We build and lease robot cells that load lathes, and we pay for their repairs ourselves. We need a two-jaw parallel pneumatic gripper that mostly holds parts from inside a bore, 800 a year.

1. Handle parts up to 5 kg. Each jaw travels 5 mm and presses outward with 700 N at 6 bar, on fingers up to 90 mm long.
2. Each jaw opens at 100 mm/s and closes at 50 mm/s.
3. The air supply is 4 to 6.5 bar. The gripper must still close at 4 bar and must withstand 8.
4. If the air fails, the part must stay held.
5. Each jaw bears 1,400 N along its finger, away from the robot.
6. It bolts to our robot plate: four M6 on 66 x 38 mm and two 5 mm dowels 66 mm apart. The plate is 80 mm wide, with a 56 x 56 mm window in its middle.
7. It also fits our side bracket: two M6 66 mm apart and two 5 mm dowels 50 mm apart, all 25 mm ahead of the plate face. The bracket's two M5 air ports are 48 mm apart and 14 mm ahead of that face. Elsewhere we use G1/8 hoses.
8. Our fingers take two M6 screws 13 mm apart, with 10 mm centring sleeves.
9. Room: 55 mm thick, 135 mm over the open jaws, 62 mm ahead of the plate face and 30 mm behind it, through the window. Mass at most 1.1 kg without fingers.
10. Our flush M8 switches (1.5 mm range) must tell open, part held and closed.
11. Dry, dusty surroundings, IP40.
12. 10 million grips. Our fitters change seals with hand tools, and opening the unit must not injure them.
13. Price aim 600 euros. The maker is a precision machining shop. Special tooling may cost 5,000 euros in all, and one fitter assembles by hand.

# The design

Heights (Z) count from the robot plate's face toward the fingers. X runs along the jaws' travel and Y through the thickness.

## What holding from inside demands

The working stroke is the opening one. At a friction of 0.1 and a safety of 2, a resting 5 kg part needs 5 x 9.81 x 2 / 0.1 = 981 N from both jaws together. The 1,400 N asked for leaves some acceleration. Air loss is the hard case, because something else must then press outward.

## Getting 1,400 N out of a 55 mm thickness

1. **One piston along Z, with a wedge between the jaws.** The alternative is two pistons in one cross bore, each driving its jaw directly. Each would need 700 / (0.6 x 0.9) = 1,296 mm², a 41 mm bore. With two 4.5 mm walls and a 20 mm guide, that stands 70 mm ahead of the plate, against 62. A wedge multiplies the force and keeps both jaws in step.

2. **Slope 5 in 12, bore 41.** A 12 mm piston stroke gives 5 mm per jaw and a force ratio of 2.4. I assume that 60 percent gets through friction. At 6 bar the 1,320 mm² piston gives 792 N. With the spring's 224 N at the open end, the jaws press with (792 + 224) x 2.4 x 0.6 = 1,463 N, or 731 N each. Near closed it is 825 N each. The bore leaves 4.5 mm walls in a body 50 mm thick.

## A spring that holds, yet lets the jaws close

3. **The spring sits behind the piston, in the plate's window.** Its housing projects 26 mm. Stacked ahead of the plate, it would put the finger face at 81 mm instead of 55.

4. **Closing at 4 bar limits its strength.** The rod side has 1,166 mm², so 4 bar gives 467 N. The spring pushes with 224 N open and 354 N closed, which leaves 113 N for friction. Holding 5 kg by friction alone would need 981 / 1.44 = 681 N, and 4 bar could never close against that. The chosen spring holds 224 x 1.44 x 0.1 / 2 = 16 N, or 1.6 kg. For heavier parts, and for any gripped from outside, a double pilot-operated check valve is to come with the gripper and trap the air; it is not in the parts list yet.

5. **Peened chrome-silicon wire.** Wire of 3.5 mm, 35 mm outside, sees a stress range of 1.15 x 8 x 130 x 31.5 / (π x 3.5³) = 280 MPa per stroke. For 10 million strokes I want it shot-peened and preset.

## Wedge and jaws

6. **Hooks that push and pull.** Each flank of the wedge carries a T-shaped hook in a slanted slot in its jaw, so no return springs are needed. Closed, only 5.2 mm of the hook's height is still in the jaw, about 47 mm² of contact. At 825 N per jaw that is 894 / 47 = 19 MPa, or twice that if one finger takes it all; the wear of the greased, case-hardened 16MnCr5 is to be tested.

7. **The wedge has its own guide.** If one finger touches first, it pushes the wedge aside with up to 1,800 N (an estimate). Two ribs in a cross slot take this on 2 x 5.5 x 7.2 = 79 mm², 23 MPa even if they bear it alone. A PTFE ring guides the piston. The rod stays 0.125 mm clear of its bore, and the piston's rim 0.2 mm.

8. **Jaws in a T-slot.** With the jaws open, each foot bears under the slot's lips on about 35 x 7 mm. The 1,400 N pull gives 5.7 MPa there on average, and about 12 MPa at the outer end, since the finger pulls some 7 mm outside the middle of that contact. A 90 mm finger is the harder case: 731 N x 97 mm = 71 N m, or roughly 3,050 N at each end of the foot and 25 MPa on average over half its length. Near closed it is 825 N x 107 mm = 88 N m, but on about 40 mm of foot, so the pressure is much the same. The foot's ends see twice that average. Hardened jaws on hard anodised aluminium slide mostly before the load comes, but their wear is still to be shown.

## Air, switches and the robot plate

9. **Each air line has three mouths:** G1/8 in the back, M5 in the label face for the bracket, and M5 in the housing's end. The M5 ports are delivered plugged, as is the outer end of the opening line's feed drilling. On the bracket, the two front plugs come out and the user plugs the G1/8 ports. Opening at 240 mm/s of piston speed takes 1,320 x 240 = 317 cm³/s, which is 65 m/s in the narrowest drilling, 2.5 mm.

10. **Two switches tell three states.** Each jaw carries an adjustable cam over an M8 seat at X 45. Both covered means open, only the left one means part held, and neither means closed. The switch barrels pass 1 mm outside the 80 mm block, and so beside the plate. There is no wiring inside.

## Making 800 a year without moulds

11. **Bar stock, not castings.** A casting die would cost far more than 5,000 euros, and the bore and guide would need machining anyway.

- Body: 7075-T6, milled in four set-ups, hard anodised. The bore is cut in the body itself, which saves a cylinder tube.
- Spring housing: the same metal, milled in three set-ups, its slanted feed drilled in a jig. The end is marked "Do not open" for users.
- Jaws: one piece used twice; milled, broached, case-hardened, ground. Broaching sets the hook chamber's corners at R0.8.
- Wedge: turned rod, milled head, case-hardened, ground.
- Piston: turned 7075-T6, with rim, grooves and rod seat in one chucking.
- Spring: coiled, ends ground, peened, preset.
- Cover plate: laser-cut stainless steel. Cams: one milled piece used twice. Label: die-cut foil.
- Bought: quad rings, guide ring, O-rings, dowels, screws, plugs, and the check valve, still to be chosen and packed loose with the gripper.

## Assembly by one fitter

1. Fit the rod seal, the front plugs and the switch clamp screws to the body.
2. Screw a cam to each jaw and slide the greased jaws in from the ends, to 3.4 mm past open.
3. Push the wedge straight down. The rod enters first, then the ribs, then the hooks, which draw the jaws in.
4. Insert the piston with its seals from behind and tighten its M6 screw to 12 N m.
5. Put in the spring. Fit the housing's three plugs, two dowels and three O-rings. Press the housing on by hand until its four M4 x 25 screws catch, then draw it home in turn.
6. Fit the cover plate and label. Test for leaks, stroke and force.

For a piston seal, only the housing, spring and piston come out. For the rod seal, the cover plate and the wedge come out as well. With the jaws open, the screws hold over 16.6 mm of the spring's 20.6 mm preload, so a hand meets 4.0 x 10.9 = 44 N at the end.

## Check against the brief

- Stroke 5 mm per jaw: met, 12 x 5 / 12 = 5 mm.
- 700 N per jaw: 731 N at the weaker end by calculation, with assumed friction. **Likely missed on 90 mm fingers:** 1,016 x 1.2 - 700 = 519 N may go to friction, and the foot alone takes 2 x 2,920 x 0.1 = 584 N at a friction of 0.1. A larger bore or a slicker guide must be worked out, then tested.
- 5 kg with air: at 6 bar, 1,463 N allows 4.8 m/s² upward, but at 4 bar 1,083 N allows only 1.0 m/s²; to be tested with the force.
- Part held without air: with the spring alone, **missed above 1.6 kg** by friction, and a part gripped from outside is let go. So a double pilot-operated check valve with a hand vent for each line must be supplied with the gripper, to be fitted close to it in both air lines. With the valve, to be tested: before release it must pass timed holding tests from a 4 bar supply, with 5 kg gripped from inside and from outside. From inside, trapped air and spring then press outward with (528 + 224) x 1.44 = 1,083 N, less the valve's pressure loss and any leakage; the 981 N needed take (981 / 1.44 - 224) / 132 = 3.5 bar in the gripper. From outside, air trapped at 4 bar carries as little as 0.8 kg by friction, so with 5 kg the fingers must also reach under the part.
- Speeds: to be tested, with the check valve in the lines.
- Closing at 4 bar: 113 N in hand, less the check valve's pressure loss, to be tested. An outside grip at that pressure is weak, about 160 N in all near the closed end before that loss. That carries at most 160 x 0.1 / 2 = 8 N, or 0.8 kg; heavier parts gripped from outside need fingers that reach under them.
- 8 bar: met; the housing's 2.5 mm floor sees 0.75 x 0.8 x 18.25² / 2.5² = 32 MPa, and the spring adds under 15 MPa, where 7075-T6 yields above 400 MPa.
- 1,400 N along a finger: not shown. The lips see about 12 MPa at most, but their bending beside the counterbores must be worked out, alone and together with a full grip on 90 mm fingers, then tested.
- 90 mm fingers at full force: guide wear to be tested. The mounting counterbores leave only 1.5 mm beside the foot's slot, for fixing from the front as well; if that proves too weak they must go, as the four M6 screws don't need them.
- Plate, bracket, hose and finger interfaces: met (M6 on 66 x 38 mm, housing 53.8 mm in the 56 mm window; bracket 66, 50 and 48 mm; fingers 13 mm), if the bracket holds O-rings round its air ports; these and the two G1/8 plugs for use on the bracket are not supplied.
- Room: met. 50 of 55 mm thick, 55 of 62 ahead, 26 of 30 behind, 120 of 135 over the open jaws (123 with both cams drawn right out).
- Mass: met without the check valve, about 0.95 kg estimated. If the valve counts too, 0.15 kg is left for it, to be checked.
- Switch states: to be tested with your switches. The cams switch 0.5 mm from either end of the stroke, a thin margin for a switch's hysteresis, and a part gripped closer to an end than that is not told apart, so the fingers must be made to grip between.
- IP40: to be tested, with both switches fitted. Fine dust can still enter, so the life test must include it.
- 10 million grips: to be tested.
- Safe seal change with hand tools: met with the jaws open, the air vented, behind the check valve too, and the four screws let out in turn. If a part or a jam holds them closed, (32.6 - 16.6) x 10.9 = 174 N is left at the end: **open**, until longer screws in deeper threads, or a catch, hold it.
- 600 euros: not costed, and the check valve adds to it. Nor is the special tooling (broach, drilling jig, label die) costed against its 5,000 euros; both need quotes. Bar stock, the bore in the body, and jaws and cams that serve both sides all help.

design.py (build123d, millimetres) builds the pieces and their assembly, and ends with product, the parts list, where each made piece names the folder of its shop programs. Its other words: bodies: what moves as one, the first standing still; joins: how the copies of a body hold; joints: a tree, each at 0 in the pose drawn; flexible: thin and springy; stops: copies that meet at the end of a range; couples: gears, screws, belts and cables; springs: their two ends; order: each copy with the way it comes from, and how far; show: about six seconds of the product at work; yearly: how many are made in a year; spec: the ratings, loads, sizes and flows of such a product; aside: pushed off its place meanwhile; drives: what moves each axis; tools: tool points with their payload.

FILE: design.py
"""Two-jaw parallel pneumatic gripper, size 100, short stroke, with a spring that keeps an internal grip.

The pieces share the gripper's own frame, jaws open: X along the jaws' travel, Y through the thickness
(the label is on -Y), Z along the piston toward the fingers, zero on the mounting shoulders."""
from math import atan, cos, degrees, pi, radians, sin, tan

from build123d import *


# Threads: major diameter, pitch, tap drill (ISO 261; G1/8 to ISO 228)
M3, M4, M5, M6 = (3, 0.5, 2.5), (4, 0.7, 3.3), (5, 0.8, 4.2), (6, 1, 5)
G18 = (9.728, 0.907, 8.8)
M3_CLEAR, M4_CLEAR, M6_CLEAR = 3.4, 4.5, 6.6
DRILL_POINT, JIG_POINT, FLAT = 140, 118, 180  # point angles: carbide drill, twist drill in a jig, end mill
EDGE = 0.3  # edge break, and lead-in of holes
LEAD = 0.5  # lead-in of the jaws, the ribs, the rod and the spring's pilot

# Motion
JAW_STROKE, PISTON_STROKE = 5, 12
SLOPE = JAW_STROKE / PISTON_STROKE
RAMP = degrees(atan(SLOPE))

# Body, outside
THICK, BLOCK_L, WING_L = 50, 80, 100
WING_Z, WING_BEVEL = 28, 30
WING_END = THICK - (WING_L - BLOCK_L) * tan(radians(WING_BEVEL))
BODY_H, ROOF = 54, 9  # the top face, and the 45 degree chamfers that rise to it
LEDGE_W, LEDGE_Z = 1, 30
RECESS_W, RECESS_Z = 54, 6.4
LABEL_L, LABEL_W, LABEL_Z, LABEL_GAP = 44, 12, 37.5, 0.2
LABEL_T, LABEL_SINK = 0.5, 0.6

# Mounting: M6 threads in the shoulders, M6 screws through the side, ISO 8734 dowels of 5 in H7 holes
MOUNT_X, MOUNT_Y = 66, 38
MOUNT_THREAD, MOUNT_CORE = 12, 5.1  # the core lets an M5 screw pass
TOP_BORE_D, TOP_BORE_Z = 9, 19  # counterbores for ISO 4762 M5 from the jaw side
SIDE_Z, SIDE_DOWEL_X = 25, 50
SIDE_BORE_D, SIDE_BORE_DEPTH = 11, 13  # counterbores for ISO 4762 M6 in the back face
DOWEL_D, DOWEL_DRILL = 5, 4.8
DOWEL_DEPTH, SIDE_DOWEL_DEPTH = 10, 6

# Guide: the jaw runs on its sole, the top of its foot and the flanks of its stem
FLOOR_Z, FOOT_W, STEM_W = 35, 26, 16
FOOT_H, GUIDE_PLAY, FOOT_GAP = 9, 0.08, 0.2  # the hard anodising takes up 0.025 of the play
FOOT_END, FOOT_R = 3, 10  # the foot's slot comes from each end, and stops short of the wedge's guide
ROOT_R = 0.8  # at the root of the jaw's stem; the slot's lips are chamfered by as much
LIP_RUNOUT = 0.2  # that chamfer runs through, and so far down the walls between the two slots
WELL_L, WELL_R, WELL_Z = 42, 6, 31.5  # the wedge sinks into this well as the jaws close

# Wedge guide: two ribs on the head run in a cross slot, and a guide ring on the piston in the bore; rod and rim touch nothing.
# One finger alone at 6 bar pushes the wedge aside with up to 1800 N: 14 MPa on the ribs, and 6 MPa on the ring.
RIB_W, RIB_L, RIB_PLAY = 6, 27, 0.06  # the slot's flanks are flat for the ribs' whole length
BAND_W, BAND_GROOVE_D, BAND_PLAY = 2.5, 37.9, 0.06  # groove 2.5 x 1.55 for guide strip
BAND_GAP, BAND_SCARF = 0.1, 1.5  # the ring's play in that groove, and the width of its cut

# Cylinder
BORE, ROD, ROD_BORE, BORE_TOP = 41, 14, 14.2, 27
SEAL_LEAD = 0.8  # depth of the bore's 30 degree lead-in
PISTON_PLAY, ROD_PLAY = 0.4, 0.05  # of the rim in the bore, and of the rod in the piston
PISTON_RING_D, PISTON_CORD = 36.17, 2.62  # quad ring AS568-127
PISTON_GROOVE_D, PISTON_GROOVE_W = 36.6, 3.2  # squeezes it by 16 percent
ROD_CORD, ROD_GROOVE_D, ROD_GROOVE_W = 1.78, 16.9, 2.2  # squeezes a quad ring AS568-015 by 17 percent
ROD_GROOVE_Z = (BORE_TOP + WELL_Z) / 2

# Air: the opening line lies on -X, the closing line on +X
NOMINAL_BAR, MOST_BAR = 6, 8
PORT_X, PORT_Z = 48, 14
END_PORT_X, END_PORT_Y = 44, -13
FEED_X, FEED_Z = -23.5, -21.5
PLUG_SINK = 0.4
AIR_D, PLUG_L, PLUG_THREAD, PLUG_DRILL = M5[2], 5, 6.6, 8
RISER_D, RISER_X, RISER_Y = 3, 46, -14  # where the lines cross the housing's joint
END_PORT_DRILL, RISER_DRILL = 26, 8  # from the housing's two faces, until they meet
FEED_D, FEED_RISE, FEED_DROP = 2.5, 12, 0.75  # starts low in its port and rises over the end plug's tip
FEED_L = THICK / 2 / cos(radians(FEED_RISE)) + FEED_D / 2
MAIN_THREAD, MAIN_DRILL = 8, 10  # G1/8 main ports in the back face
CRESCENT_D, OPEN_CRESCENT_H = 20, 2  # milled links from the drillings into the two chambers
CLOSE_CRESCENT_H, CRESCENT_SLANT = 1, 40  # stays above the piston's seal, and clear of the housing screw's hole
CLOSE_CRESCENT = ((RISER_X - CRESCENT_D * cos(radians(CRESCENT_SLANT))) / 2, RISER_Y + CRESCENT_D / 2 * sin(radians(CRESCENT_SLANT)))
OPEN_CRESCENT = (FEED_X + CRESCENT_D / 2, 0)
OPEN_CRESCENT_Z = round(FEED_Z - FEED_DROP + THICK / 2 * tan(radians(FEED_RISE)) - OPEN_CRESCENT_H / 2)

# Seats for flush M8 inductive switches (IEC 60947-5-2) that sense to 1.5 mm
SENSOR_X, SENSOR_D, SENSOR_RECESS = 45, 8.1, 9
STOP_D, STOP_Z = 7, 34.5  # a lip stops the switch by its rim, 0.8 under the cam's flag
CLAMP_Z, CLAMP_L, CLAMP_BORE_D, CLAMP_BORE_Y = 32, 8, 4, 14  # set screws from the back
CLAMP_TIP_D, CLAMP_TIP_L = 2, 1  # their nylon pads yield before the switch's sleeve does

# Spring housing: it bears metal to metal, and O-rings seal the chamber and the two lines.
# Its screws let out 16.6 of the spring's 20.6 of preload before they leave their threads; a hand holds the last 45 N.
# Its end face is laser-marked "Do not open" in five languages; the lettering is left off
HOUSING_W, HOUSING_END = 53.8, -26
SCREW_X, SCREW_Y = 32, 42
SCREW_POCKET_W, SCREW_SEAT_Z = 8.2, -2
SCREW_L, SCREW_THREAD, SCREW_DRILL = 25, 18, 20
CHAMBER_D, CHAMBER_Z = 36.5, -23.5
JOINT_RING_D, JOINT_CORD, JOINT_GROOVE_W, JOINT_GROOVE_H = 43, 1.5, 2.2, 1.1  # squeezed by 27 percent
LINE_RING_D, LINE_CORD, LINE_SEAT_H = 4, 1, 0.75  # squeezed by 25 percent
JOINT_GROOVE_D, LINE_SEAT_D = JOINT_RING_D + 2 * JOINT_CORD, LINE_RING_D + 2 * LINE_CORD
PIN_X, PIN_Y = 47, 11  # two ISO 2338 dowels, off centre, let the housing on one way round only
PIN_D, PIN_L, PIN_SEAT, PIN_DRILL = 3, 8, 5, 2.8  # pressed into H7 holes in the housing
PIN_HOLE_D, PIN_HOLE_DEPTH = 3.1, 3.5  # in the body

# Piston and spring
PISTON_Z = RECESS_Z + PISTON_STROKE
PISTON_LAND = 0.8  # below the guide ring, and between it and the seal
BAND_Z = PISTON_Z + PISTON_LAND + BAND_W / 2
PISTON_GROOVE_Z = BAND_Z + BAND_W / 2 + PISTON_LAND + PISTON_GROOVE_W / 2
HUB_D, HUB_H = 24, 0.5  # the hub is the open stop and lets the air over the piston
ROD_SEAT = 7  # deep, so that the rod is long enough to enter its bore before the hooks meet the jaws
PILOT_D, PILOT_H, PISTON_SCREW_L = 27, 5, 20
ORING_CORD, ORING_SEAT_D, ORING_SEAT_H = 1.5, 9.8, 1.15  # an O-ring 6 x 1.5 under the rod shuts the screw's hole
# The spring is of chrome-silicon valve spring wire (EN 10270-2 VDSiCr), shot-peened and preset; it is listed as spring steel
SPRING_D, SPRING_WIRE, SPRING_COILS, SPRING_FREE = 35, 3.5, 4.5, 62.5  # ends ground; 224 N open, 354 N closed
SPRING_L = PISTON_Z - CHAMBER_Z

# Wedge, and the slanted T-slot that it drives in each jaw
WEDGE_Z, WEDGE_TOP, CORE_W, HOOK_W, NECK_W = 44, 52.2, 14.4, 10, 4
RAMP_X = 7  # the jaw's slanted end at the wedge's top
LIP_T, HOOK_T = 3.5, 4  # square to the ramp
HOOK_PLAY, HOOK_GAP, NECK_GAP, CORE_GAP = 0.06, 0.2, 0.5, 0.5
HOOK_TIP, NECK_R = 0.8, 0.5  # the hook's blunted tip, and the radius at the roots of necks and ribs
HOOK_R = 0.8  # in the corners of the hook's chamber; the hook is chamfered by as much
MOUTH = 0.8  # lead-in round the top of that chamber
HOOK_SLOT_W, NECK_SLOT_W = HOOK_W + 2 * HOOK_GAP, NECK_W + 2 * NECK_GAP
ROD_Z = BORE_TOP - ROD_SEAT
ROD_THREAD, ROD_DRILL = 15, 18
RELIEF_D, RELIEF_W = 13.4, 1.2  # run-out of the grinding wheel under the head

# Base jaws
JAW_TOP, CAM_W = 55, 10
JAW_END = 60
JAW_STEP_X, STEP_R = 25, 0.5  # from here inward the jaw runs under the cover plate
FINGER_X = (32, 45)  # M6 with 10 H7 bores for centring sleeves
SLEEVE_D, SLEEVE_DEPTH, FINGER_THREAD, FINGER_DRILL = 10, 3, 11, 12.5
CAM_GROOVE_H, CAM_GROOVE_X = 5.5, 29  # keeps the cam's tail and screw out of the switch's range
CAM_GROOVE_R = 0.5  # keeps the quench from cracking the groove; the cam is chamfered by as much
TOE_GAP = 0.5  # between the closed jaw's foot and the end of its slot
JAW_FOOT, JAW_STEM = FOOT_W / 2 - FOOT_GAP, (STEM_W - GUIDE_PLAY) / 2
JAW_SOLE, JAW_INSTEP = FLOOR_Z + GUIDE_PLAY / 2, FLOOR_Z + FOOT_H - GUIDE_PLAY / 2
TOE_X, TOE_R = FOOT_END + JAW_STROKE + TOE_GAP, FOOT_R - FOOT_GAP

# Switch cams: a flag covers its switch from the open end up to a point that is set anywhere in the stroke, with 1 mm to spare each way
CAM_T, TAIL_L, FLAG_L, FLAG_H, CAM_GAP = 1.5, 11.5, 9, 5.2, 0.1
FORK_X = 3.5  # from the flag's edge to the screw, with the cam drawn right out
CAM_SCREW_X, CAM_SCREW_L, CAM_THREAD, CAM_DRILL = 53.5, 6, 5.5, 7  # reached from below with the jaws open
TRIP_X, TRIP_MARGIN = SENSOR_X - 1, 0.5  # where the flag's edge trips a switch, and how far from its stop each jaw is set to do so
OPEN_CAM_X, CLOSED_CAM_X = TRIP_X + TRIP_MARGIN, TRIP_X + JAW_STROKE - TRIP_MARGIN

# Cover plate
PLATE_L, PLATE_W, PLATE_T, PLATE_R, PLATE_Z, PLATE_GAP = 39, 34, 2, 2, 52.6, 0.4
PLATE_SCREW_X, PLATE_SCREW_Y, PLATE_SCREW_L = 28, 23, 6
PLATE_HOLE, PLATE_SINK_D = 4, 6.72  # countersinks for ISO 10642 M3
PLATE_THREAD, PLATE_DRILL = 5, 6.5

ON_BASE = (Align.CENTER, Align.CENTER, Align.MIN)
FRONT, BACK = Plane.XZ.offset(THICK / 2), Plane((0, THICK / 2, 0), (1, 0, 0), (0, 1, 0))


def underside(z):
    """A face that looks down at height z; its y runs against the gripper's."""
    return Plane((0, 0, z), (1, 0, 0), (0, 0, -1))


def ramp_x(z, depth=0.0):
    """X at height z of the slanted plane that lies depth behind the right jaw's inner end."""
    return RAMP_X + (WEDGE_TOP - z) * SLOPE + depth / cos(radians(RAMP))


def ramp_band(near, far, low, high):
    """Corners (x, z) of the strip between two slanted planes."""
    return [(ramp_x(low, near), low), (ramp_x(low, far), low), (ramp_x(high, far), high), (ramp_x(high, near), high)]


def ramp_section(depth, y=0.0, z=WEDGE_TOP):
    """A plane square to the ramp, about a point that lies depth behind the right jaw's inner end."""
    return Plane((ramp_x(z, depth), y, z), (1, 0, SLOPE), (-SLOPE, 0, 1))


def funnel(length, width, radius, depth):
    """The room of a 45 degree chamfer that narrows down from a rounded rectangle at z = 0."""
    with BuildPart() as room:
        with BuildSketch():
            RectangleRounded(length, width, radius)
        extrude(amount=-depth, taper=45)
    return room.part


def stepped_hole(*steps, mouth=EDGE, point=DRILL_POINT):
    """The room of a hole that runs down from z = 0: (diameter, depth) steps, a chamfered mouth and a drill's point."""
    outline, top = [(0, 0)], 0
    if mouth:
        outline.append((steps[0][0] / 2 + mouth, 0))
        top = mouth
    for d, depth in steps:
        outline += [(d / 2, -top), (d / 2, -depth)]
        top = depth
    outline.append((0, -top - steps[-1][0] / 2 * tan(radians(FLAT - point) / 2)))
    with BuildPart() as hole:
        with BuildSketch(Plane.XZ):
            Polygon(*outline, align=None)
        revolve(axis=Axis.Z)
    return hole.part


def tapped_hole(thread, depth, drilled, mouth=EDGE):
    return stepped_hole((thread[0], depth), (thread[2], drilled), mouth=mouth)


def dowel_hole(depth):
    return stepped_hole((DOWEL_D, depth), (DOWEL_DRILL, depth + 1))


def make_body():
    block, wing, half = BLOCK_L / 2, WING_L / 2, THICK / 2
    with BuildPart() as body:
        # Cylinder block, and the guide with its bevelled wings
        Box(BLOCK_L, THICK, WING_Z, align=ON_BASE)
        chamfer(body.edges().filter_by(Axis.Z), EDGE)
        with BuildSketch(Plane.XY.offset(WING_Z)):
            side = [(wing, -WING_END / 2), (wing, WING_END / 2), (block, half), (-block, half)]
            Polygon(*side, *[(-x, -y) for x, y in side], align=None)
        extrude(amount=BODY_H - WING_Z)
        with BuildSketch(Plane.YZ):
            with Locations((-half, BODY_H), (half, BODY_H)):
                RegularPolygon(ROOF, 4)
        extrude(amount=wing, both=True, mode=Mode.SUBTRACT)
        with GridLocations(WING_L, 0, 2, 1):
            Box(2 * LEDGE_W, THICK, LEDGE_Z, align=ON_BASE, mode=Mode.SUBTRACT)
        lower = body.edges().filter_by(Plane.XY).filter_by_position(Axis.Z, WING_Z, LEDGE_Z)
        chamfer([e for e in lower if block < abs(e.center().X) and (e.center().Z < LEDGE_Z or abs(e.center().X) > wing - EDGE)], EDGE)

        # Recess for the spring housing, between the mounting shoulders
        Box(RECESS_W, THICK, RECESS_Z, align=ON_BASE, mode=Mode.SUBTRACT)
        chamfer(body.edges().group_by(Axis.Z)[0], EDGE)

        # T-slot: the stem's slot runs through, the foot's comes from each end
        with BuildSketch(Plane.YZ):
            stem, lip = STEM_W / 2, FLOOR_Z + FOOT_H
            side = [(stem, FLOOR_Z), (stem, lip - LIP_RUNOUT), (stem + ROOT_R + LIP_RUNOUT, lip - LIP_RUNOUT), (stem, lip + ROOT_R), (stem, BODY_H)]
            Polygon(*side, *[(-y, z) for y, z in reversed(side)], align=None)
        extrude(amount=wing, both=True, mode=Mode.SUBTRACT)
        with BuildSketch(Plane.XY.offset(FLOOR_Z)):
            with GridLocations(WING_L, 0, 2, 1):
                RectangleRounded(WING_L - 2 * FOOT_END, FOOT_W, FOOT_R)
        extrude(amount=FOOT_H, mode=Mode.SUBTRACT)

        # The wedge's well, the cross slot that guides its ribs, and the seat of the cover plate
        with BuildSketch(Plane.XY.offset(WELL_Z)):
            RectangleRounded(WELL_L, STEM_W, WELL_R)
            SlotCenterToCenter(RIB_L, RIB_W, rotation=90)
        extrude(amount=BODY_H - WELL_Z, mode=Mode.SUBTRACT)
        with Locations((0, 0, PLATE_Z)):
            Box(PLATE_L + 2 * PLATE_GAP, THICK, PLATE_T, align=ON_BASE, mode=Mode.SUBTRACT)
            with GridLocations(PLATE_SCREW_X, PLATE_SCREW_Y, 2, 2):
                add(tapped_hole(M3, PLATE_THREAD, PLATE_DRILL, mouth=0), mode=Mode.SUBTRACT)
        mouth = body.edges().filter_by_position(Axis.Z, PLATE_Z - EDGE, PLATE_Z + EDGE).filter_by_position(Axis.X, -RIB_W, RIB_W)
        chamfer([e for e in mouth if abs(e.center().Y) < PLATE_W / 2], EDGE)

        # Cylinder bore, rod bore and the groove of the rod seal
        with BuildSketch(Plane.XZ):
            low, high = ROD_GROOVE_Z - ROD_GROOVE_W / 2, ROD_GROOVE_Z + ROD_GROOVE_W / 2
            Polygon((0, RECESS_Z), (BORE / 2 + SEAL_LEAD * tan(radians(30)), RECESS_Z), (BORE / 2, RECESS_Z + SEAL_LEAD),
                    (BORE / 2, BORE_TOP), (ROD_BORE / 2, BORE_TOP), (ROD_BORE / 2, low), (ROD_GROOVE_D / 2, low), (ROD_GROOVE_D / 2, high),
                    (ROD_BORE / 2, high), (ROD_BORE / 2, WELL_Z - EDGE), (ROD_BORE / 2 + EDGE, WELL_Z), (0, WELL_Z), align=None)
        revolve(axis=Axis.Z, mode=Mode.SUBTRACT)
        with Locations(underside(RECESS_Z)):
            with GridLocations(SCREW_X, SCREW_Y, 2, 2):
                add(tapped_hole(M4, SCREW_THREAD, SCREW_DRILL), mode=Mode.SUBTRACT)
            with Locations((-PIN_X / 2, -PIN_Y), (PIN_X / 2, -PIN_Y)):
                add(stepped_hole((PIN_HOLE_D, PIN_HOLE_DEPTH)), mode=Mode.SUBTRACT)

        # Mounting through the shoulders
        with Locations(underside(0)):
            with GridLocations(MOUNT_X, MOUNT_Y, 2, 2):
                add(stepped_hole((M6[0], MOUNT_THREAD), (MOUNT_CORE, TOP_BORE_Z + 1)), mode=Mode.SUBTRACT)
            with GridLocations(MOUNT_X, 0, 2, 1):
                add(dowel_hole(DOWEL_DEPTH), mode=Mode.SUBTRACT)
        with Locations((0, 0, TOP_BORE_Z)):
            with GridLocations(MOUNT_X, MOUNT_Y, 2, 2):
                Cylinder(TOP_BORE_D / 2, BODY_H, align=ON_BASE, mode=Mode.SUBTRACT)

        # Label face: side mounting, M5 ports for hoseless feed, label recess
        with Locations(FRONT):
            with Locations((-MOUNT_X / 2, SIDE_Z), (MOUNT_X / 2, SIDE_Z)):
                add(stepped_hole((M6_CLEAR, THICK)), mode=Mode.SUBTRACT)
            with Locations((-SIDE_DOWEL_X / 2, SIDE_Z), (SIDE_DOWEL_X / 2, SIDE_Z)):
                add(dowel_hole(SIDE_DOWEL_DEPTH), mode=Mode.SUBTRACT)
            with Locations((-PORT_X / 2, PORT_Z), (PORT_X / 2, PORT_Z)):
                add(tapped_hole(M5, PLUG_THREAD, THICK), mode=Mode.SUBTRACT)
        with BuildSketch(FRONT):
            with Locations((0, LABEL_Z)):
                SlotOverall(LABEL_L, LABEL_W)
        extrude(amount=-LABEL_SINK, mode=Mode.SUBTRACT)
        chamfer(body.faces().sort_by(Axis.Y)[0].inner_wires().sort_by(SortBy.LENGTH)[-1].edges(), EDGE)

        # Back face: counterbores, main ports, and the threads of the sensor clamps
        with Locations(BACK):
            with Locations((-MOUNT_X / 2, -SIDE_Z), (MOUNT_X / 2, -SIDE_Z)):
                add(stepped_hole((SIDE_BORE_D, SIDE_BORE_DEPTH), point=FLAT), mode=Mode.SUBTRACT)
            with Locations((-PORT_X / 2, -PORT_Z), (PORT_X / 2, -PORT_Z)):
                add(tapped_hole(G18, MAIN_THREAD, MAIN_DRILL), mode=Mode.SUBTRACT)
            with Locations((-SENSOR_X, -CLAMP_Z), (SENSOR_X, -CLAMP_Z)):
                add(stepped_hole((CLAMP_BORE_D, half - CLAMP_BORE_Y), (M3[0], half), mouth=0, point=FLAT), mode=Mode.SUBTRACT)

        # Air risers: the opening one joins its port to the housing, the closing one runs on to the top of the bore
        with Locations(underside(RECESS_Z)):
            for x, top in ((-RISER_X / 2, PORT_Z + AIR_D / 2), (RISER_X / 2, BORE_TOP)):
                with Locations((x, -RISER_Y)):
                    add(stepped_hole((RISER_D, top - RECESS_Z), mouth=0), mode=Mode.SUBTRACT)
        with Locations((*CLOSE_CRESCENT, BORE_TOP - CLOSE_CRESCENT_H)):
            Cylinder(CRESCENT_D / 2, CLOSE_CRESCENT_H, align=ON_BASE, mode=Mode.SUBTRACT)

        # Sensor seats, each with its stop lip
        with BuildSketch(Plane.XY.offset(WING_Z)):
            with GridLocations(WING_L, 0, 2, 1):
                SlotCenterToCenter(WING_L - 2 * SENSOR_X, SENSOR_RECESS)
        extrude(amount=LEDGE_Z - WING_Z, mode=Mode.SUBTRACT)
        with Locations(underside(LEDGE_Z)):
            with GridLocations(2 * SENSOR_X, 0, 2, 1):
                add(stepped_hole((SENSOR_D, STOP_Z - LEDGE_Z), (STOP_D, FLOOR_Z - LEDGE_Z)), mode=Mode.SUBTRACT)
    return body.part


def make_spring_housing():
    with BuildPart() as housing:
        with Locations((0, 0, HOUSING_END)):
            Box(HOUSING_W, THICK, RECESS_Z - HOUSING_END, align=ON_BASE)
        chamfer(housing.edges().filter_by(Axis.Z), EDGE)

        # Four screw pockets, open to the broad faces
        with BuildSketch(Plane.XY.offset(HOUSING_END)):
            with GridLocations(SCREW_X, THICK, 2, 2):
                SlotCenterToCenter(THICK - SCREW_Y, SCREW_POCKET_W, rotation=90)
        extrude(amount=SCREW_SEAT_Z - HOUSING_END, mode=Mode.SUBTRACT)
        chamfer(housing.edges().group_by(Axis.Z)[0], EDGE)
        with Locations(FRONT):
            with Locations((-SCREW_X / 2, HOUSING_END), (SCREW_X / 2, HOUSING_END)):
                add(funnel(SCREW_POCKET_W + 2 * EDGE, 2 * (SCREW_SEAT_Z - HOUSING_END + EDGE), 2 * EDGE, 1.5 * EDGE), mode=Mode.SUBTRACT)

        # Spring chamber; the joint face round it stops the piston
        with Locations((0, 0, CHAMBER_Z)):
            Cylinder(CHAMBER_D / 2, RECESS_Z - CHAMBER_Z, align=ON_BASE, mode=Mode.SUBTRACT)
        chamfer(housing.edges().group_by(Axis.Z)[-1], EDGE)

        # In the joint face: the O-ring's groove, screw holes, dowel holes, and the two lines with their O-rings' seats
        with BuildSketch(Plane.XY.offset(RECESS_Z)):
            Circle(JOINT_GROOVE_D / 2)
            Circle(JOINT_GROOVE_D / 2 - JOINT_GROOVE_W, mode=Mode.SUBTRACT)
        extrude(amount=-JOINT_GROOVE_H, mode=Mode.SUBTRACT)
        with Locations((0, 0, RECESS_Z)):
            with GridLocations(SCREW_X, SCREW_Y, 2, 2):
                Hole(M4_CLEAR / 2, RECESS_Z - SCREW_SEAT_Z)
            with Locations((-PIN_X / 2, PIN_Y), (PIN_X / 2, PIN_Y)):
                add(stepped_hole((PIN_D, PIN_SEAT), (PIN_DRILL, PIN_SEAT + 1)), mode=Mode.SUBTRACT)
            with Locations((-RISER_X / 2, RISER_Y), (RISER_X / 2, RISER_Y)):
                add(stepped_hole((LINE_SEAT_D, LINE_SEAT_H), (RISER_D, RISER_DRILL), mouth=0), mode=Mode.SUBTRACT)

        # Both air lines run on to M5 ports in the end face; the opening one branches into the chamber
        with Locations(underside(HOUSING_END)):
            with Locations((-END_PORT_X / 2, -END_PORT_Y), (END_PORT_X / 2, -END_PORT_Y)):
                add(tapped_hole(M5, PLUG_THREAD, END_PORT_DRILL), mode=Mode.SUBTRACT)
        with Locations(FRONT):
            with Locations((FEED_X, FEED_Z)):
                add(tapped_hole(M5, PLUG_THREAD, PLUG_DRILL), mode=Mode.SUBTRACT)
            with Locations(Pos(FEED_X, FEED_Z - FEED_DROP) * Rot(FEED_RISE, 0, 0)):
                add(stepped_hole((FEED_D, FEED_L), mouth=0, point=JIG_POINT), mode=Mode.SUBTRACT)
        with Locations((*OPEN_CRESCENT, OPEN_CRESCENT_Z)):
            Cylinder(CRESCENT_D / 2, OPEN_CRESCENT_H, align=ON_BASE, mode=Mode.SUBTRACT)
    return housing.part


def make_base_jaw():
    """The right jaw; the left one is the same piece turned about the piston's axis."""
    with BuildPart() as jaw:
        # Inverted T, stepped down where it runs under the cover plate
        with BuildSketch(Plane.YZ.offset(RAMP_X)) as section:
            side = [(JAW_FOOT, JAW_SOLE), (JAW_FOOT, JAW_INSTEP), (JAW_STEM, JAW_INSTEP), (JAW_STEM, JAW_TOP)]
            Polygon(*side, *[(-y, z) for y, z in reversed(side)], align=None)
            fillet(section.vertices().group_by(Axis.Y)[1].sort_by(Axis.X)[1:3], ROOT_R)
            across, upward = section.vertices().group_by(Axis.X), section.vertices().group_by(Axis.Y)
            chamfer([*across[0], *across[-1], *upward[-1]], LEAD)
        extrude(amount=JAW_END - RAMP_X)
        with BuildSketch(Plane.XZ):
            with Locations((0, WEDGE_TOP)):
                RectangleRounded(2 * JAW_STEP_X, JAW_TOP, STEP_R, align=(Align.CENTER, Align.MIN))
        extrude(amount=JAW_FOOT, both=True, mode=Mode.SUBTRACT)

        # Round corners lead the foot into its slot, and clear the wedge's guide
        with BuildSketch(Plane.XY.offset(FLOOR_Z)):
            Rectangle(2 * (TOE_X + TOE_R), FOOT_W)
            with Locations((JAW_END, 0)):
                RectangleRounded(2 * (JAW_END - TOE_X), 2 * JAW_FOOT, TOE_R, mode=Mode.SUBTRACT)
        extrude(amount=FOOT_H + ROOT_R, mode=Mode.SUBTRACT)

        # Slanted end, and the T-slot for the wedge's hook, with round corners and a funnel at its mouth
        for near, far, width in ((-FOOT_W, 0, FOOT_W), (0, LIP_T, NECK_SLOT_W)):
            with BuildSketch(Plane.XZ):
                Polygon(*ramp_band(near, far, FLOOR_Z, JAW_TOP), align=None)
            extrude(amount=width / 2, both=True, mode=Mode.SUBTRACT)
        chamber = ramp_section(LIP_T + HOOK_T / 2)
        with BuildSketch(chamber):
            RectangleRounded(HOOK_T, HOOK_SLOT_W, HOOK_R)
        extrude(amount=JAW_TOP - FLOOR_Z, both=True, mode=Mode.SUBTRACT)
        with Locations(chamber.origin):
            add(funnel(HOOK_T / cos(radians(RAMP)) + 2 * MOUTH, HOOK_SLOT_W + 2 * MOUTH, HOOK_R + MOUTH, 1.8 * MOUTH), mode=Mode.SUBTRACT)

        # Lead-ins on the stem's flanks, at the end that enters the guide
        for way in (1, -1):
            with BuildSketch(ramp_section(0, way * JAW_STEM, JAW_INSTEP + ROOT_R)):
                RegularPolygon(LEAD, 4)
            extrude(amount=JAW_TOP - JAW_INSTEP, mode=Mode.SUBTRACT)

        # Finger fixing
        with Locations(*[(x, 0, JAW_TOP) for x in FINGER_X]):
            add(stepped_hole((SLEEVE_D, SLEEVE_DEPTH), (M6[0], FINGER_THREAD), (M6[2], FINGER_DRILL)), mode=Mode.SUBTRACT)

        # Groove and thread for the switch cam
        with BuildSketch(Plane.XY.offset(FLOOR_Z)):
            with Locations((JAW_END, 0)):
                SlotOverall(2 * (JAW_END - CAM_GROOVE_X), CAM_W)
        extrude(amount=CAM_GROOVE_H, mode=Mode.SUBTRACT)
        floor = jaw.faces().filter_by(Plane.XY).sort_by_distance((CAM_SCREW_X, 0, FLOOR_Z + CAM_GROOVE_H))[0]
        fillet(floor.edges().sort_by(Axis.X)[:-1], CAM_GROOVE_R)
        with Locations(underside(FLOOR_Z + CAM_GROOVE_H)):
            with Locations((CAM_SCREW_X, 0)):
                add(tapped_hole(M3, CAM_THREAD, CAM_DRILL, mouth=0), mode=Mode.SUBTRACT)
    return jaw.part


def make_wedge():
    height, inner, back = WEDGE_TOP - WEDGE_Z, LIP_T + HOOK_PLAY / 2, LIP_T + HOOK_T - HOOK_PLAY / 2
    with BuildPart() as wedge:
        # Hook: a slanted bar with chamfered edges, cut to the head's height and blunted at its tip
        with BuildSketch(ramp_section((inner + back) / 2)) as bar:
            Rectangle(back - inner, HOOK_W)
            chamfer(bar.vertices(), HOOK_R)
        extrude(amount=2 * height, both=True)
        with Locations((0, 0, WEDGE_Z)):
            Box(2 * ramp_x(WEDGE_Z + HOOK_TIP, back), CORE_W, height, align=ON_BASE, mode=Mode.INTERSECT)

        # Its neck, and half of the A-shaped core
        with BuildSketch(Plane.XZ):
            Polygon(*ramp_band(-CORE_GAP, inner, WEDGE_Z, WEDGE_TOP), align=None)
        extrude(amount=NECK_W / 2, both=True)
        with BuildSketch(Plane.XZ):
            Polygon((0, WEDGE_Z), *[(ramp_x(z, -CORE_GAP), z) for z in (WEDGE_Z, WEDGE_TOP)], (0, WEDGE_TOP), align=None)
        extrude(amount=CORE_W / 2, both=True)
        mirror(about=Plane.YZ)

        # Guide ribs, which pass between the jaws
        with BuildSketch(Plane.XZ) as rib:
            with Locations((0, WEDGE_Z + height / 2)):
                Rectangle(RIB_W - RIB_PLAY, height)
            chamfer(rib.vertices(), LEAD)
        extrude(amount=RIB_L / 2, both=True)
        upright = wedge.edges().filter_by_position(Axis.Z, WEDGE_Z + 1, WEDGE_TOP - 1)
        fillet([e for e in upright if abs(abs(e.center().Y) - NECK_W / 2) < 0.01], NECK_R)
        upright = wedge.edges().filter_by(Axis.Z).filter_by_position(Axis.X, -RIB_W, RIB_W)
        fillet([e for e in upright if abs(abs(e.center().Y) - CORE_W / 2) < 0.01], NECK_R)

        # Rod, tapped for the piston screw
        with Locations((0, 0, ROD_Z)):
            Cylinder((ROD - ROD_PLAY) / 2, WEDGE_Z - RELIEF_W - ROD_Z, align=ON_BASE)
            Cylinder(RELIEF_D / 2, WEDGE_Z - ROD_Z, align=ON_BASE)
        chamfer(wedge.edges().group_by(Axis.Z)[0], LEAD)
        with Locations(underside(ROD_Z)):
            add(tapped_hole(M6, ROD_THREAD, ROD_DRILL), mode=Mode.SUBTRACT)
    return wedge.part


def make_piston():
    with BuildPart() as piston:
        with Locations((0, 0, PISTON_Z)):
            Cylinder((BORE - PISTON_PLAY) / 2, BORE_TOP - HUB_H - PISTON_Z, align=ON_BASE)
        chamfer(piston.edges().filter_by(GeomType.CIRCLE), EDGE)

        # Grooves of the seal and the guide ring
        for z, d, width in ((PISTON_GROOVE_Z, PISTON_GROOVE_D, PISTON_GROOVE_W), (BAND_Z, BAND_GROOVE_D, BAND_W)):
            with BuildSketch(Plane.XY.offset(z)):
                Circle(BORE / 2)
                Circle(d / 2, mode=Mode.SUBTRACT)
            extrude(amount=width / 2, both=True, mode=Mode.SUBTRACT)

        # Stop hub above, spring pilot below
        with Locations((0, 0, BORE_TOP - HUB_H)):
            Cylinder(HUB_D / 2, HUB_H, align=ON_BASE)
        with Locations((0, 0, PISTON_Z - PILOT_H)):
            Cylinder(PILOT_D / 2, PILOT_H, align=ON_BASE)
        chamfer(piston.edges().group_by(Axis.Z)[0], LEAD)

        # Seats of the rod and its O-ring, and the screw's hole
        with Locations((0, 0, BORE_TOP)):
            add(stepped_hole((ROD, ROD_SEAT), (ORING_SEAT_D, ROD_SEAT + ORING_SEAT_H), (M6_CLEAR, BORE_TOP)), mode=Mode.SUBTRACT)
    return piston.part


def make_spring():
    with BuildPart() as spring:
        Cylinder(SPRING_D / 2, SPRING_L, align=ON_BASE)
        Hole(SPRING_D / 2 - SPRING_WIRE)
    return spring.part


def make_cover_plate():
    with BuildPart() as plate:
        with BuildSketch():
            RectangleRounded(PLATE_L, PLATE_W, PLATE_R)
        extrude(amount=PLATE_T)
        with Locations((0, 0, PLATE_T)):
            with GridLocations(PLATE_SCREW_X, PLATE_SCREW_Y, 2, 2):
                CounterSinkHole(PLATE_HOLE / 2, PLATE_SINK_D / 2, counter_sink_angle=90)
    return plate.part


def make_switch_cam():
    """A flag on a forked tail. Origin at the flag's switching edge, on the face that lies in the groove."""
    width = CAM_W - 2 * CAM_GAP
    with BuildPart() as cam:
        Box(FLAG_L, width, FLAG_H, align=(Align.MAX, Align.CENTER, Align.MIN))
        Box(TAIL_L, width, CAM_T, align=(Align.MIN, Align.CENTER, Align.MIN))
        chamfer(cam.edges().filter_by(Axis.X).group_by(Axis.Z)[0], CAM_GROOVE_R)
        with BuildSketch():
            with Locations((TAIL_L, 0)):
                SlotCenterToCenter(2 * (TAIL_L - FORK_X), M3_CLEAR)
        extrude(amount=CAM_T, mode=Mode.SUBTRACT)
    return cam.part


def make_type_label():
    with BuildPart() as label:
        with BuildSketch():
            SlotOverall(LABEL_L - 2 * LABEL_GAP, LABEL_W - 2 * LABEL_GAP)
        extrude(amount=LABEL_T)
    return label.part


def quad_ring(bore, cord):
    """Four-lobed ring, unsqueezed, its middle plane at z = 0."""
    lobe = cord / 5
    with BuildPart() as ring:
        with BuildSketch(Plane.XZ):
            with Locations(((bore + cord) / 2, 0)):
                Rectangle(cord - lobe, cord - lobe)
                with GridLocations(cord - 2 * lobe, cord - 2 * lobe, 2, 2):
                    Circle(lobe)
        revolve(axis=Axis.Z)
    return ring.part


def make_piston_seal():
    return quad_ring(PISTON_RING_D, PISTON_CORD)


def make_rod_seal():
    return quad_ring(ROD, ROD_CORD)


def make_guide_ring():
    """Cut from strip; its scarf opens to pass over the piston's rim, and lies on Y, where no load bears."""
    with BuildPart() as ring:
        Cylinder((BORE - BAND_PLAY) / 2, BAND_W - BAND_GAP)
        Hole(BAND_GROOVE_D / 2)
        with Locations((0, BORE / 2)):
            Box(BAND_SCARF, BORE / 2, BORE / 2, rotation=(0, 45, 0), mode=Mode.SUBTRACT)
    return ring.part


def o_ring(bore, cord):
    with BuildPart() as ring:
        Torus((bore + cord) / 2, cord / 2)
    return ring.part


def make_piston_o_ring():
    return o_ring(M6[0], ORING_CORD)


def make_housing_o_ring():
    return o_ring(JOINT_RING_D, JOINT_CORD)


def make_line_o_ring():
    return o_ring(LINE_RING_D, LINE_CORD)


def make_housing_dowel():
    with BuildPart() as pin:
        Cylinder(PIN_D / 2, PIN_L, align=ON_BASE)
        chamfer(pin.edges().filter_by(GeomType.CIRCLE), EDGE)
    return pin.part


def socket_screw(outline, key, socket):
    """A screw from the (radius, z) points of its side, top first, with a hexagon socket."""
    with BuildPart() as screw:
        with BuildSketch(Plane.XZ):
            Polygon((0, outline[0][1]), *outline, (0, outline[-1][1]), align=None)
        revolve(axis=Axis.Z)
        with BuildSketch(Plane.XY.offset(outline[0][1])):
            RegularPolygon(key / 2, 6, major_radius=False)
        extrude(amount=-socket, mode=Mode.SUBTRACT)
    return screw.part


def shank(d, length):
    return [(d / 2, d / 10 - length), (d * 0.4, -length)]


def cap_screw(d, length, head, key):
    return socket_screw([(head / 2 - d / 12, d), (head / 2, d * 0.9), (head / 2, 0), (d / 2, 0), *shank(d, length)], key, d * 0.55)


def set_screw(d, length, tip=()):
    return socket_screw([(d * 0.42, 0), (d / 2, -d * 0.08), *shank(d, length), *tip], d / 2, length * 0.4)


def make_housing_screw():
    return cap_screw(M4[0], SCREW_L, 7, 3)


def make_piston_screw():
    return cap_screw(M6[0], PISTON_SCREW_L, 10, 5)


def make_plate_screw():
    return socket_screw([(PLATE_SINK_D / 2, 0), (M3[0] / 2, (M3[0] - PLATE_SINK_D) / 2), *shank(M3[0], PLATE_SCREW_L)], 2, 1.3)


def make_cam_screw():
    return socket_screw([(1.2, 1.65), (2.1, 1.2), (2.85, 0.3), (2.85, 0), (M3[0] / 2, 0), *shank(M3[0], CAM_SCREW_L)], 2, 1.1)


def make_port_plug():
    return set_screw(M5[0], PLUG_L)


def make_sensor_screw():
    return set_screw(M3[0], CLAMP_L, [(CLAMP_TIP_D / 2, -CLAMP_L), (CLAMP_TIP_D / 2, -CLAMP_L - CLAMP_TIP_L)])


LYING = Pos(0, 0, THICK / 2) * Rot(-90, 0, 0)


def point(x, y, z):
    """A point of the gripper's frame, as the gripper lies."""
    return [x, z, THICK / 2 - y]


if __name__ == "__main__":
    jaw, cam, cam_screw, plug = make_base_jaw(), make_switch_cam(), make_cam_screw(), make_port_plug()
    down, front, back = Rot(180, 0, 0), Rot(90, 0, 0), Rot(-90, 0, 0)
    left, cam_z = Rot(0, 0, 180), FLOOR_Z + CAM_GROOVE_H
    corners = [(-0.5, -0.5), (0.5, -0.5), (0.5, 0.5), (-0.5, 0.5)]
    assembly = Compound(children=[
        LYING * make_body(),  # Body-1
        LYING * make_spring_housing(),  # Spring housing-1
        LYING * Pos(0, 0, RECESS_Z - JOINT_GROOVE_H / 2) * make_housing_o_ring(),  # Housing O-ring-1
        *[LYING * Pos(i * RISER_X, RISER_Y, RECESS_Z - LINE_SEAT_H / 2) * make_line_o_ring() for i in (-0.5, 0.5)],  # Line O-ring
        *[LYING * Pos(i * PIN_X, PIN_Y, RECESS_Z - PIN_SEAT) * make_housing_dowel() for i in (-0.5, 0.5)],  # Housing dowel
        *[LYING * Pos(i * SCREW_X, k * SCREW_Y, SCREW_SEAT_Z) * down * make_housing_screw() for i, k in corners],  # Housing screw
        LYING * Pos(0, 0, CHAMBER_Z) * make_spring(),  # Spring-1
        LYING * make_piston(),  # Piston-1
        LYING * Pos(0, 0, PISTON_GROOVE_Z) * make_piston_seal(),  # Piston seal-1
        LYING * Pos(0, 0, BAND_Z) * make_guide_ring(),  # Guide ring-1
        LYING * Pos(0, 0, ROD_Z - ORING_SEAT_H / 2) * make_piston_o_ring(),  # Piston O-ring-1
        LYING * Pos(0, 0, PISTON_Z - PILOT_H) * down * make_piston_screw(),  # Piston screw-1
        LYING * Pos(0, 0, ROD_GROOVE_Z) * make_rod_seal(),  # Rod seal-1
        LYING * make_wedge(),  # Wedge-1
        LYING * jaw,  # Base jaw-1
        LYING * left * jaw,  # Base jaw-2
        LYING * Pos(OPEN_CAM_X, 0, cam_z) * down * cam,  # Switch cam-1
        LYING * left * Pos(CLOSED_CAM_X, 0, cam_z) * down * cam,  # Switch cam-2
        LYING * Pos(CAM_SCREW_X, 0, cam_z - CAM_T) * down * cam_screw,  # Cam screw-1
        LYING * left * Pos(CAM_SCREW_X, 0, cam_z - CAM_T) * down * cam_screw,  # Cam screw-2
        LYING * Pos(0, 0, PLATE_Z) * make_cover_plate(),  # Cover plate-1
        *[LYING * Pos(i * PLATE_SCREW_X, k * PLATE_SCREW_Y, PLATE_Z + PLATE_T) * make_plate_screw() for i, k in corners],  # Plate screw
        *[LYING * Pos(i * PORT_X, PLUG_SINK - THICK / 2, PORT_Z) * front * plug for i in (-0.5, 0.5)],  # Port plug
        *[LYING * Pos(i * END_PORT_X, END_PORT_Y, HOUSING_END + PLUG_SINK) * down * plug for i in (-0.5, 0.5)],  # Port plug
        LYING * Pos(FEED_X, PLUG_SINK - THICK / 2, FEED_Z) * front * plug,  # Port plug-5
        *[LYING * Pos(i * SENSOR_X, SENSOR_D / 2 + CLAMP_TIP_L + CLAMP_L, CLAMP_Z) * back * make_sensor_screw() for i in (-1, 1)],  # Sensor screw
        LYING * Pos(0, LABEL_SINK - THICK / 2, LABEL_Z) * front * make_type_label(),  # Type label-1
    ])

TO_JAWS, TO_HOUSING, UP, DOWN, RIGHT, LEFT = [0, 1, 0], [0, -1, 0], [0, 0, 1], [0, 0, -1], [1, 0, 0], [-1, 0, 0]
OLIVE = "#8b8672 anodised aluminium"
RIGHT_JAW, LEFT_JAW = ["Base jaw-1", "Switch cam-1", "Cam screw-1"], ["Base jaw-2", "Switch cam-2", "Cam screw-2"]
JAWS_DRAWN = (WEDGE_TOP - WEDGE_Z) * SLOPE  # so far past open, the mouths of the jaws' slots lie under the hooks
ANNULUS = pi / 4 * (BORE ** 2 - ROD ** 2)
FINGER_FACE = point(sum(FINGER_X) / 2, 0, JAW_TOP)

# Supply: filtered air, 4 to 6.5 bar, from the user's 5/2 valve; the gripper has no cable or board.
# Opening: left G1/8 port, cross drilling, riser, O-ring, spring housing, feed drilling, crescent, under the piston.
# Closing: right G1/8 port, cross drilling, riser, crescent, over the piston.
# Stop: with both ports vented the spring opens the jaws with 320 to 510 N; it is as strong as closing at 4 bar (467 N) allows.
# At a friction of 0.1 and a safety of 2 that keeps 1.6 kg; up to 5 kg, the fingers reach under the part or a check valve traps the air.
# Feedback: the user's two M8 switches, 24 V. Open: both are covered. Part gripped: only the left one is. Closed: neither is.
# Grip at 6 bar: 792 N of air and 290 N of spring, times 2.4, less 40 percent of friction, are 1560 N on both jaws.
product = {
    "name": "Two-jaw parallel pneumatic gripper, size 100",
    "yearly": 800,
    "pieces": {
        "Body": {"folder": "body", "material": "aluminium 7075-T6", "finish": OLIVE},
        "Spring housing": {"folder": "spring_housing", "material": "aluminium 7075-T6", "finish": OLIVE},
        "Base jaw": {"folder": "base_jaw", "material": "case-hardening steel 16MnCr5", "finish": "#808184 steel"},
        "Wedge": {"folder": "wedge", "material": "case-hardening steel 16MnCr5", "finish": "#808184 steel"},
        "Piston": {"folder": "piston", "material": "aluminium 7075-T6", "finish": "anodised aluminium"},
        "Spring": {"folder": "spring", "material": "spring steel", "finish": "blackened steel"},
        "Cover plate": {"folder": "cover_plate", "material": "stainless steel 304", "finish": "stainless steel"},
        "Switch cam": {"folder": "switch_cam", "material": "free-cutting steel 11SMnPb30", "finish": "blackened steel"},
        "Type label": {"folder": "type_label", "material": "PET", "finish": "#3f6cb0 plastic"},
        "Piston seal": {"bought": "quad ring seal 36.17 x 2.62 NBR 70", "material": "rubber NBR", "finish": "black rubber", "grams": 0.8},
        "Rod seal": {"bought": "quad ring seal 14 x 1.78 NBR 70", "material": "rubber NBR", "finish": "black rubber", "grams": 0.2},
        "Guide ring": {"bought": "split piston guide ring 41 x 37.9 x 2.5, bronze-filled PTFE", "material": "PTFE", "finish": "#6b5a3c plastic",
                       "grams": 1.4, "flexible": True},
        "Piston O-ring": {"bought": "ORING 6x1.5", "material": "rubber NBR", "finish": "black rubber"},
        "Housing O-ring": {"bought": "ORING 43x1.5", "material": "rubber NBR", "finish": "black rubber"},
        "Line O-ring": {"bought": "ORING 4x1", "material": "rubber NBR", "finish": "black rubber"},
        "Housing dowel": {"bought": "ISO2338 3x8", "finish": "stainless steel"},
        "Housing screw": {"bought": "ISO4762 M4x25", "finish": "zinc steel"},  # class 12.9, zinc flake, 4.9 N m
        "Piston screw": {"bought": "ISO4762 M6x20", "finish": "blackened steel"},  # class 12.9, 12 N m on the aluminium piston
        "Plate screw": {"bought": "ISO10642 M3x6", "finish": "stainless steel"},
        "Cam screw": {"bought": "ISO7380 M3x6", "finish": "blackened steel"},
        "Port plug": {"bought": "ISO4026 M5x5", "finish": "stainless steel"},
        "Sensor screw": {"bought": "set screw M3 x 8 with nylon pad", "finish": "blackened steel", "grams": 0.3,
                         "threads": [{"male": True, "d": M3[0], "pitch": M3[1], "from": [0, 0, 0], "to": [0, 0, -CLAMP_L]}]},
    },
    "bodies": {
        "housing": ["Body-1"],
        "piston": ["Piston-1", "Piston seal-1", "Guide ring-1", "Piston O-ring-1", "Piston screw-1", "Wedge-1"],
        "right jaw": RIGHT_JAW,
        "left jaw": LEFT_JAW,
    },
    # The threads are joins too: the plugs are set in sealant, and all screws in medium threadlocker
    "joins": [["Type label-1", "Body-1", "glue"], *[[f"Housing dowel-{n}", "Spring housing-1", "press"] for n in (1, 2)]],
    "joints": [
        {"name": "piston", "type": "slide", "on": "housing", "moves": "piston", "at": point(0, 0, PISTON_GROOVE_Z), "axis": TO_JAWS, "range": [-PISTON_STROKE, 0]},
        {"name": "right jaw", "type": "slide", "on": "housing", "moves": "right jaw", "at": point(MOUNT_X / 2, 0, FLOOR_Z + FOOT_H / 2), "axis": RIGHT, "range": [-JAW_STROKE, 0]},
        {"name": "left jaw", "type": "slide", "on": "housing", "moves": "left jaw", "at": point(-MOUNT_X / 2, 0, FLOOR_Z + FOOT_H / 2), "axis": LEFT, "range": [-JAW_STROKE, 0]},
    ],
    "stops": [
        {"joint": "piston", "at": 0, "between": ["Piston-1", "Body-1"]},
        {"joint": "piston", "at": -PISTON_STROKE, "between": ["Piston-1", "Spring housing-1"]},
    ],
    # Each couple is a sliding wedge hook with a slope of 5 in 12, which pushes and pulls; it has no teeth
    "couples": [
        {"follows": "right jaw", "drive": "piston", "ratio": SLOPE, "between": ["Base jaw-1", "Wedge-1"]},
        {"follows": "left jaw", "drive": "piston", "ratio": SLOPE, "between": ["Base jaw-2", "Wedge-1"]},
    ],
    "springs": [{"copy": "Spring-1", "from": ["housing", point(0, 0, CHAMBER_Z)], "to": ["piston", point(0, 0, PISTON_Z)]}],
    # The air's force on the rod side, the weaker one, before the spring; the speed is that of opening, and closing is half as fast
    "drives": [{"joint": "piston", "by": ["Body-1", "Piston-1"], "rated": round(ANNULUS * NOMINAL_BAR / 10), "peak": round(ANNULUS * MOST_BAR / 10), "speed": 240}],
    "tools": [{"on": "Base jaw-1", "at": FINGER_FACE, "payload_kg": 5}],
    "order": [
        {"put": ["Body-1"]},
        {"put": ["Rod seal-1"], "from": TO_HOUSING, "travel": 35},
        {"put": ["Port plug-1", "Port plug-2"], "from": UP, "travel": 10},
        {"put": ["Sensor screw-1", "Sensor screw-2"], "from": DOWN, "travel": 25},
        {"group": "right jaw", "steps": [
            {"put": ["Base jaw-1"]},
            {"put": ["Switch cam-1"], "from": TO_HOUSING, "travel": 10},
            {"put": ["Cam screw-1"], "from": TO_HOUSING, "travel": 12}]},
        {"put": ["@right jaw"], "from": RIGHT, "travel": 50},
        {"group": "left jaw", "steps": [
            {"put": ["Base jaw-2"]},
            {"put": ["Switch cam-2"], "from": TO_HOUSING, "travel": 10},
            {"put": ["Cam screw-2"], "from": TO_HOUSING, "travel": 12}]},
        {"put": ["@left jaw"], "from": LEFT, "travel": 50},
        # The jaws are set 3.4 past open, within 0.5. The wedge is pushed straight down: first its rod enters the bore, then its ribs
        # their slot, then its hooks the funnels; over the last 8.2 the hooks draw both jaws home.
        {"put": ["Wedge-1"], "from": TO_JAWS, "travel": 35,
         "aside": {copy: [way * JAWS_DRAWN, 0, 0] for way, copies in ((1, RIGHT_JAW), (-1, LEFT_JAW)) for copy in copies}},
        {"group": "piston", "steps": [
            {"put": ["Piston-1"]},
            {"put": ["Piston seal-1"], "from": TO_JAWS, "travel": 10},
            {"put": ["Guide ring-1"], "from": TO_HOUSING, "travel": 10},
            {"put": ["Piston O-ring-1"], "from": TO_JAWS, "travel": 12}]},
        {"put": ["@piston"], "from": TO_HOUSING, "travel": 32},
        {"put": ["Piston screw-1"], "from": TO_HOUSING, "travel": 42},
        # The spring goes in at its free length; the housing is pressed on with 60 N until the screws catch, and they draw it home in turn
        {"put": ["Spring-1"], "from": TO_HOUSING, "travel": 25},
        {"group": "spring housing", "steps": [
            {"put": ["Spring housing-1"]},
            {"put": ["Port plug-3", "Port plug-4"], "from": TO_HOUSING, "travel": 10},
            {"put": ["Port plug-5"], "from": UP, "travel": 10},
            {"put": ["Housing dowel-1", "Housing dowel-2"], "from": TO_JAWS, "travel": 10},
            {"put": ["Housing O-ring-1", "Line O-ring-1", "Line O-ring-2"], "from": TO_JAWS, "travel": 6}]},
        {"put": ["@spring housing"], "from": TO_HOUSING, "travel": 36},
        {"put": [f"Housing screw-{n}" for n in (1, 2, 3, 4)], "from": TO_HOUSING, "travel": 52},
        {"put": ["Cover plate-1"], "from": TO_JAWS, "travel": 8},
        {"put": [f"Plate screw-{n}" for n in (1, 2, 3, 4)], "from": TO_JAWS, "travel": 12},
        {"put": ["Type label-1"], "from": UP, "travel": 5},
    ],
    "show": [
        {"move": {"piston": -PISTON_STROKE}, "seconds": 1.5},
        {"move": {"piston": 0}, "seconds": 1},
        {"move": {"piston": -PISTON_STROKE}, "seconds": 1.5},
        {"move": {"piston": -PISTON_STROKE / 3}, "seconds": 1},
        {"move": {"piston": 0}, "seconds": 1},
    ],
    "spec": {
        "size": [2 * JAW_END, JAW_TOP - HOUSING_END, THICK],
        "grams": 950,
        "ip": 40,
        "mates": [["Body-1", "G1/8"], ["Body-1", "M6"], ["Base jaw-1", "M6"], ["Base jaw-2", "M6"]],
        "work": [{"drive": "piston", "by": "fluid", "out": jaw, "travel": JAW_STROKE, "newtons": 700, "rated": 790}
                 for jaw in ("right jaw", "left jaw")],
        "loads": [
            {"in": "Body-1", "bar": MOST_BAR},
            {"in": "Spring housing-1", "bar": MOST_BAR},
            {"on": "Base jaw-1", "newtons": 1400, "way": TO_JAWS, "at": FINGER_FACE},
        ],
        "flows": [
            {"of": "air", "bar": NOMINAL_BAR, "in": point(-PORT_X / 2, THICK / 2 - 2, PORT_Z), "out": point(0, 0, 0), "bore": 2},
            {"of": "air", "bar": NOMINAL_BAR, "in": point(PORT_X / 2, THICK / 2 - 2, PORT_Z), "out": point(BORE / 3, 0, BORE_TOP - 3),
             "open": {"piston": -PISTON_STROKE}, "bore": 2},
        ],
    },
}
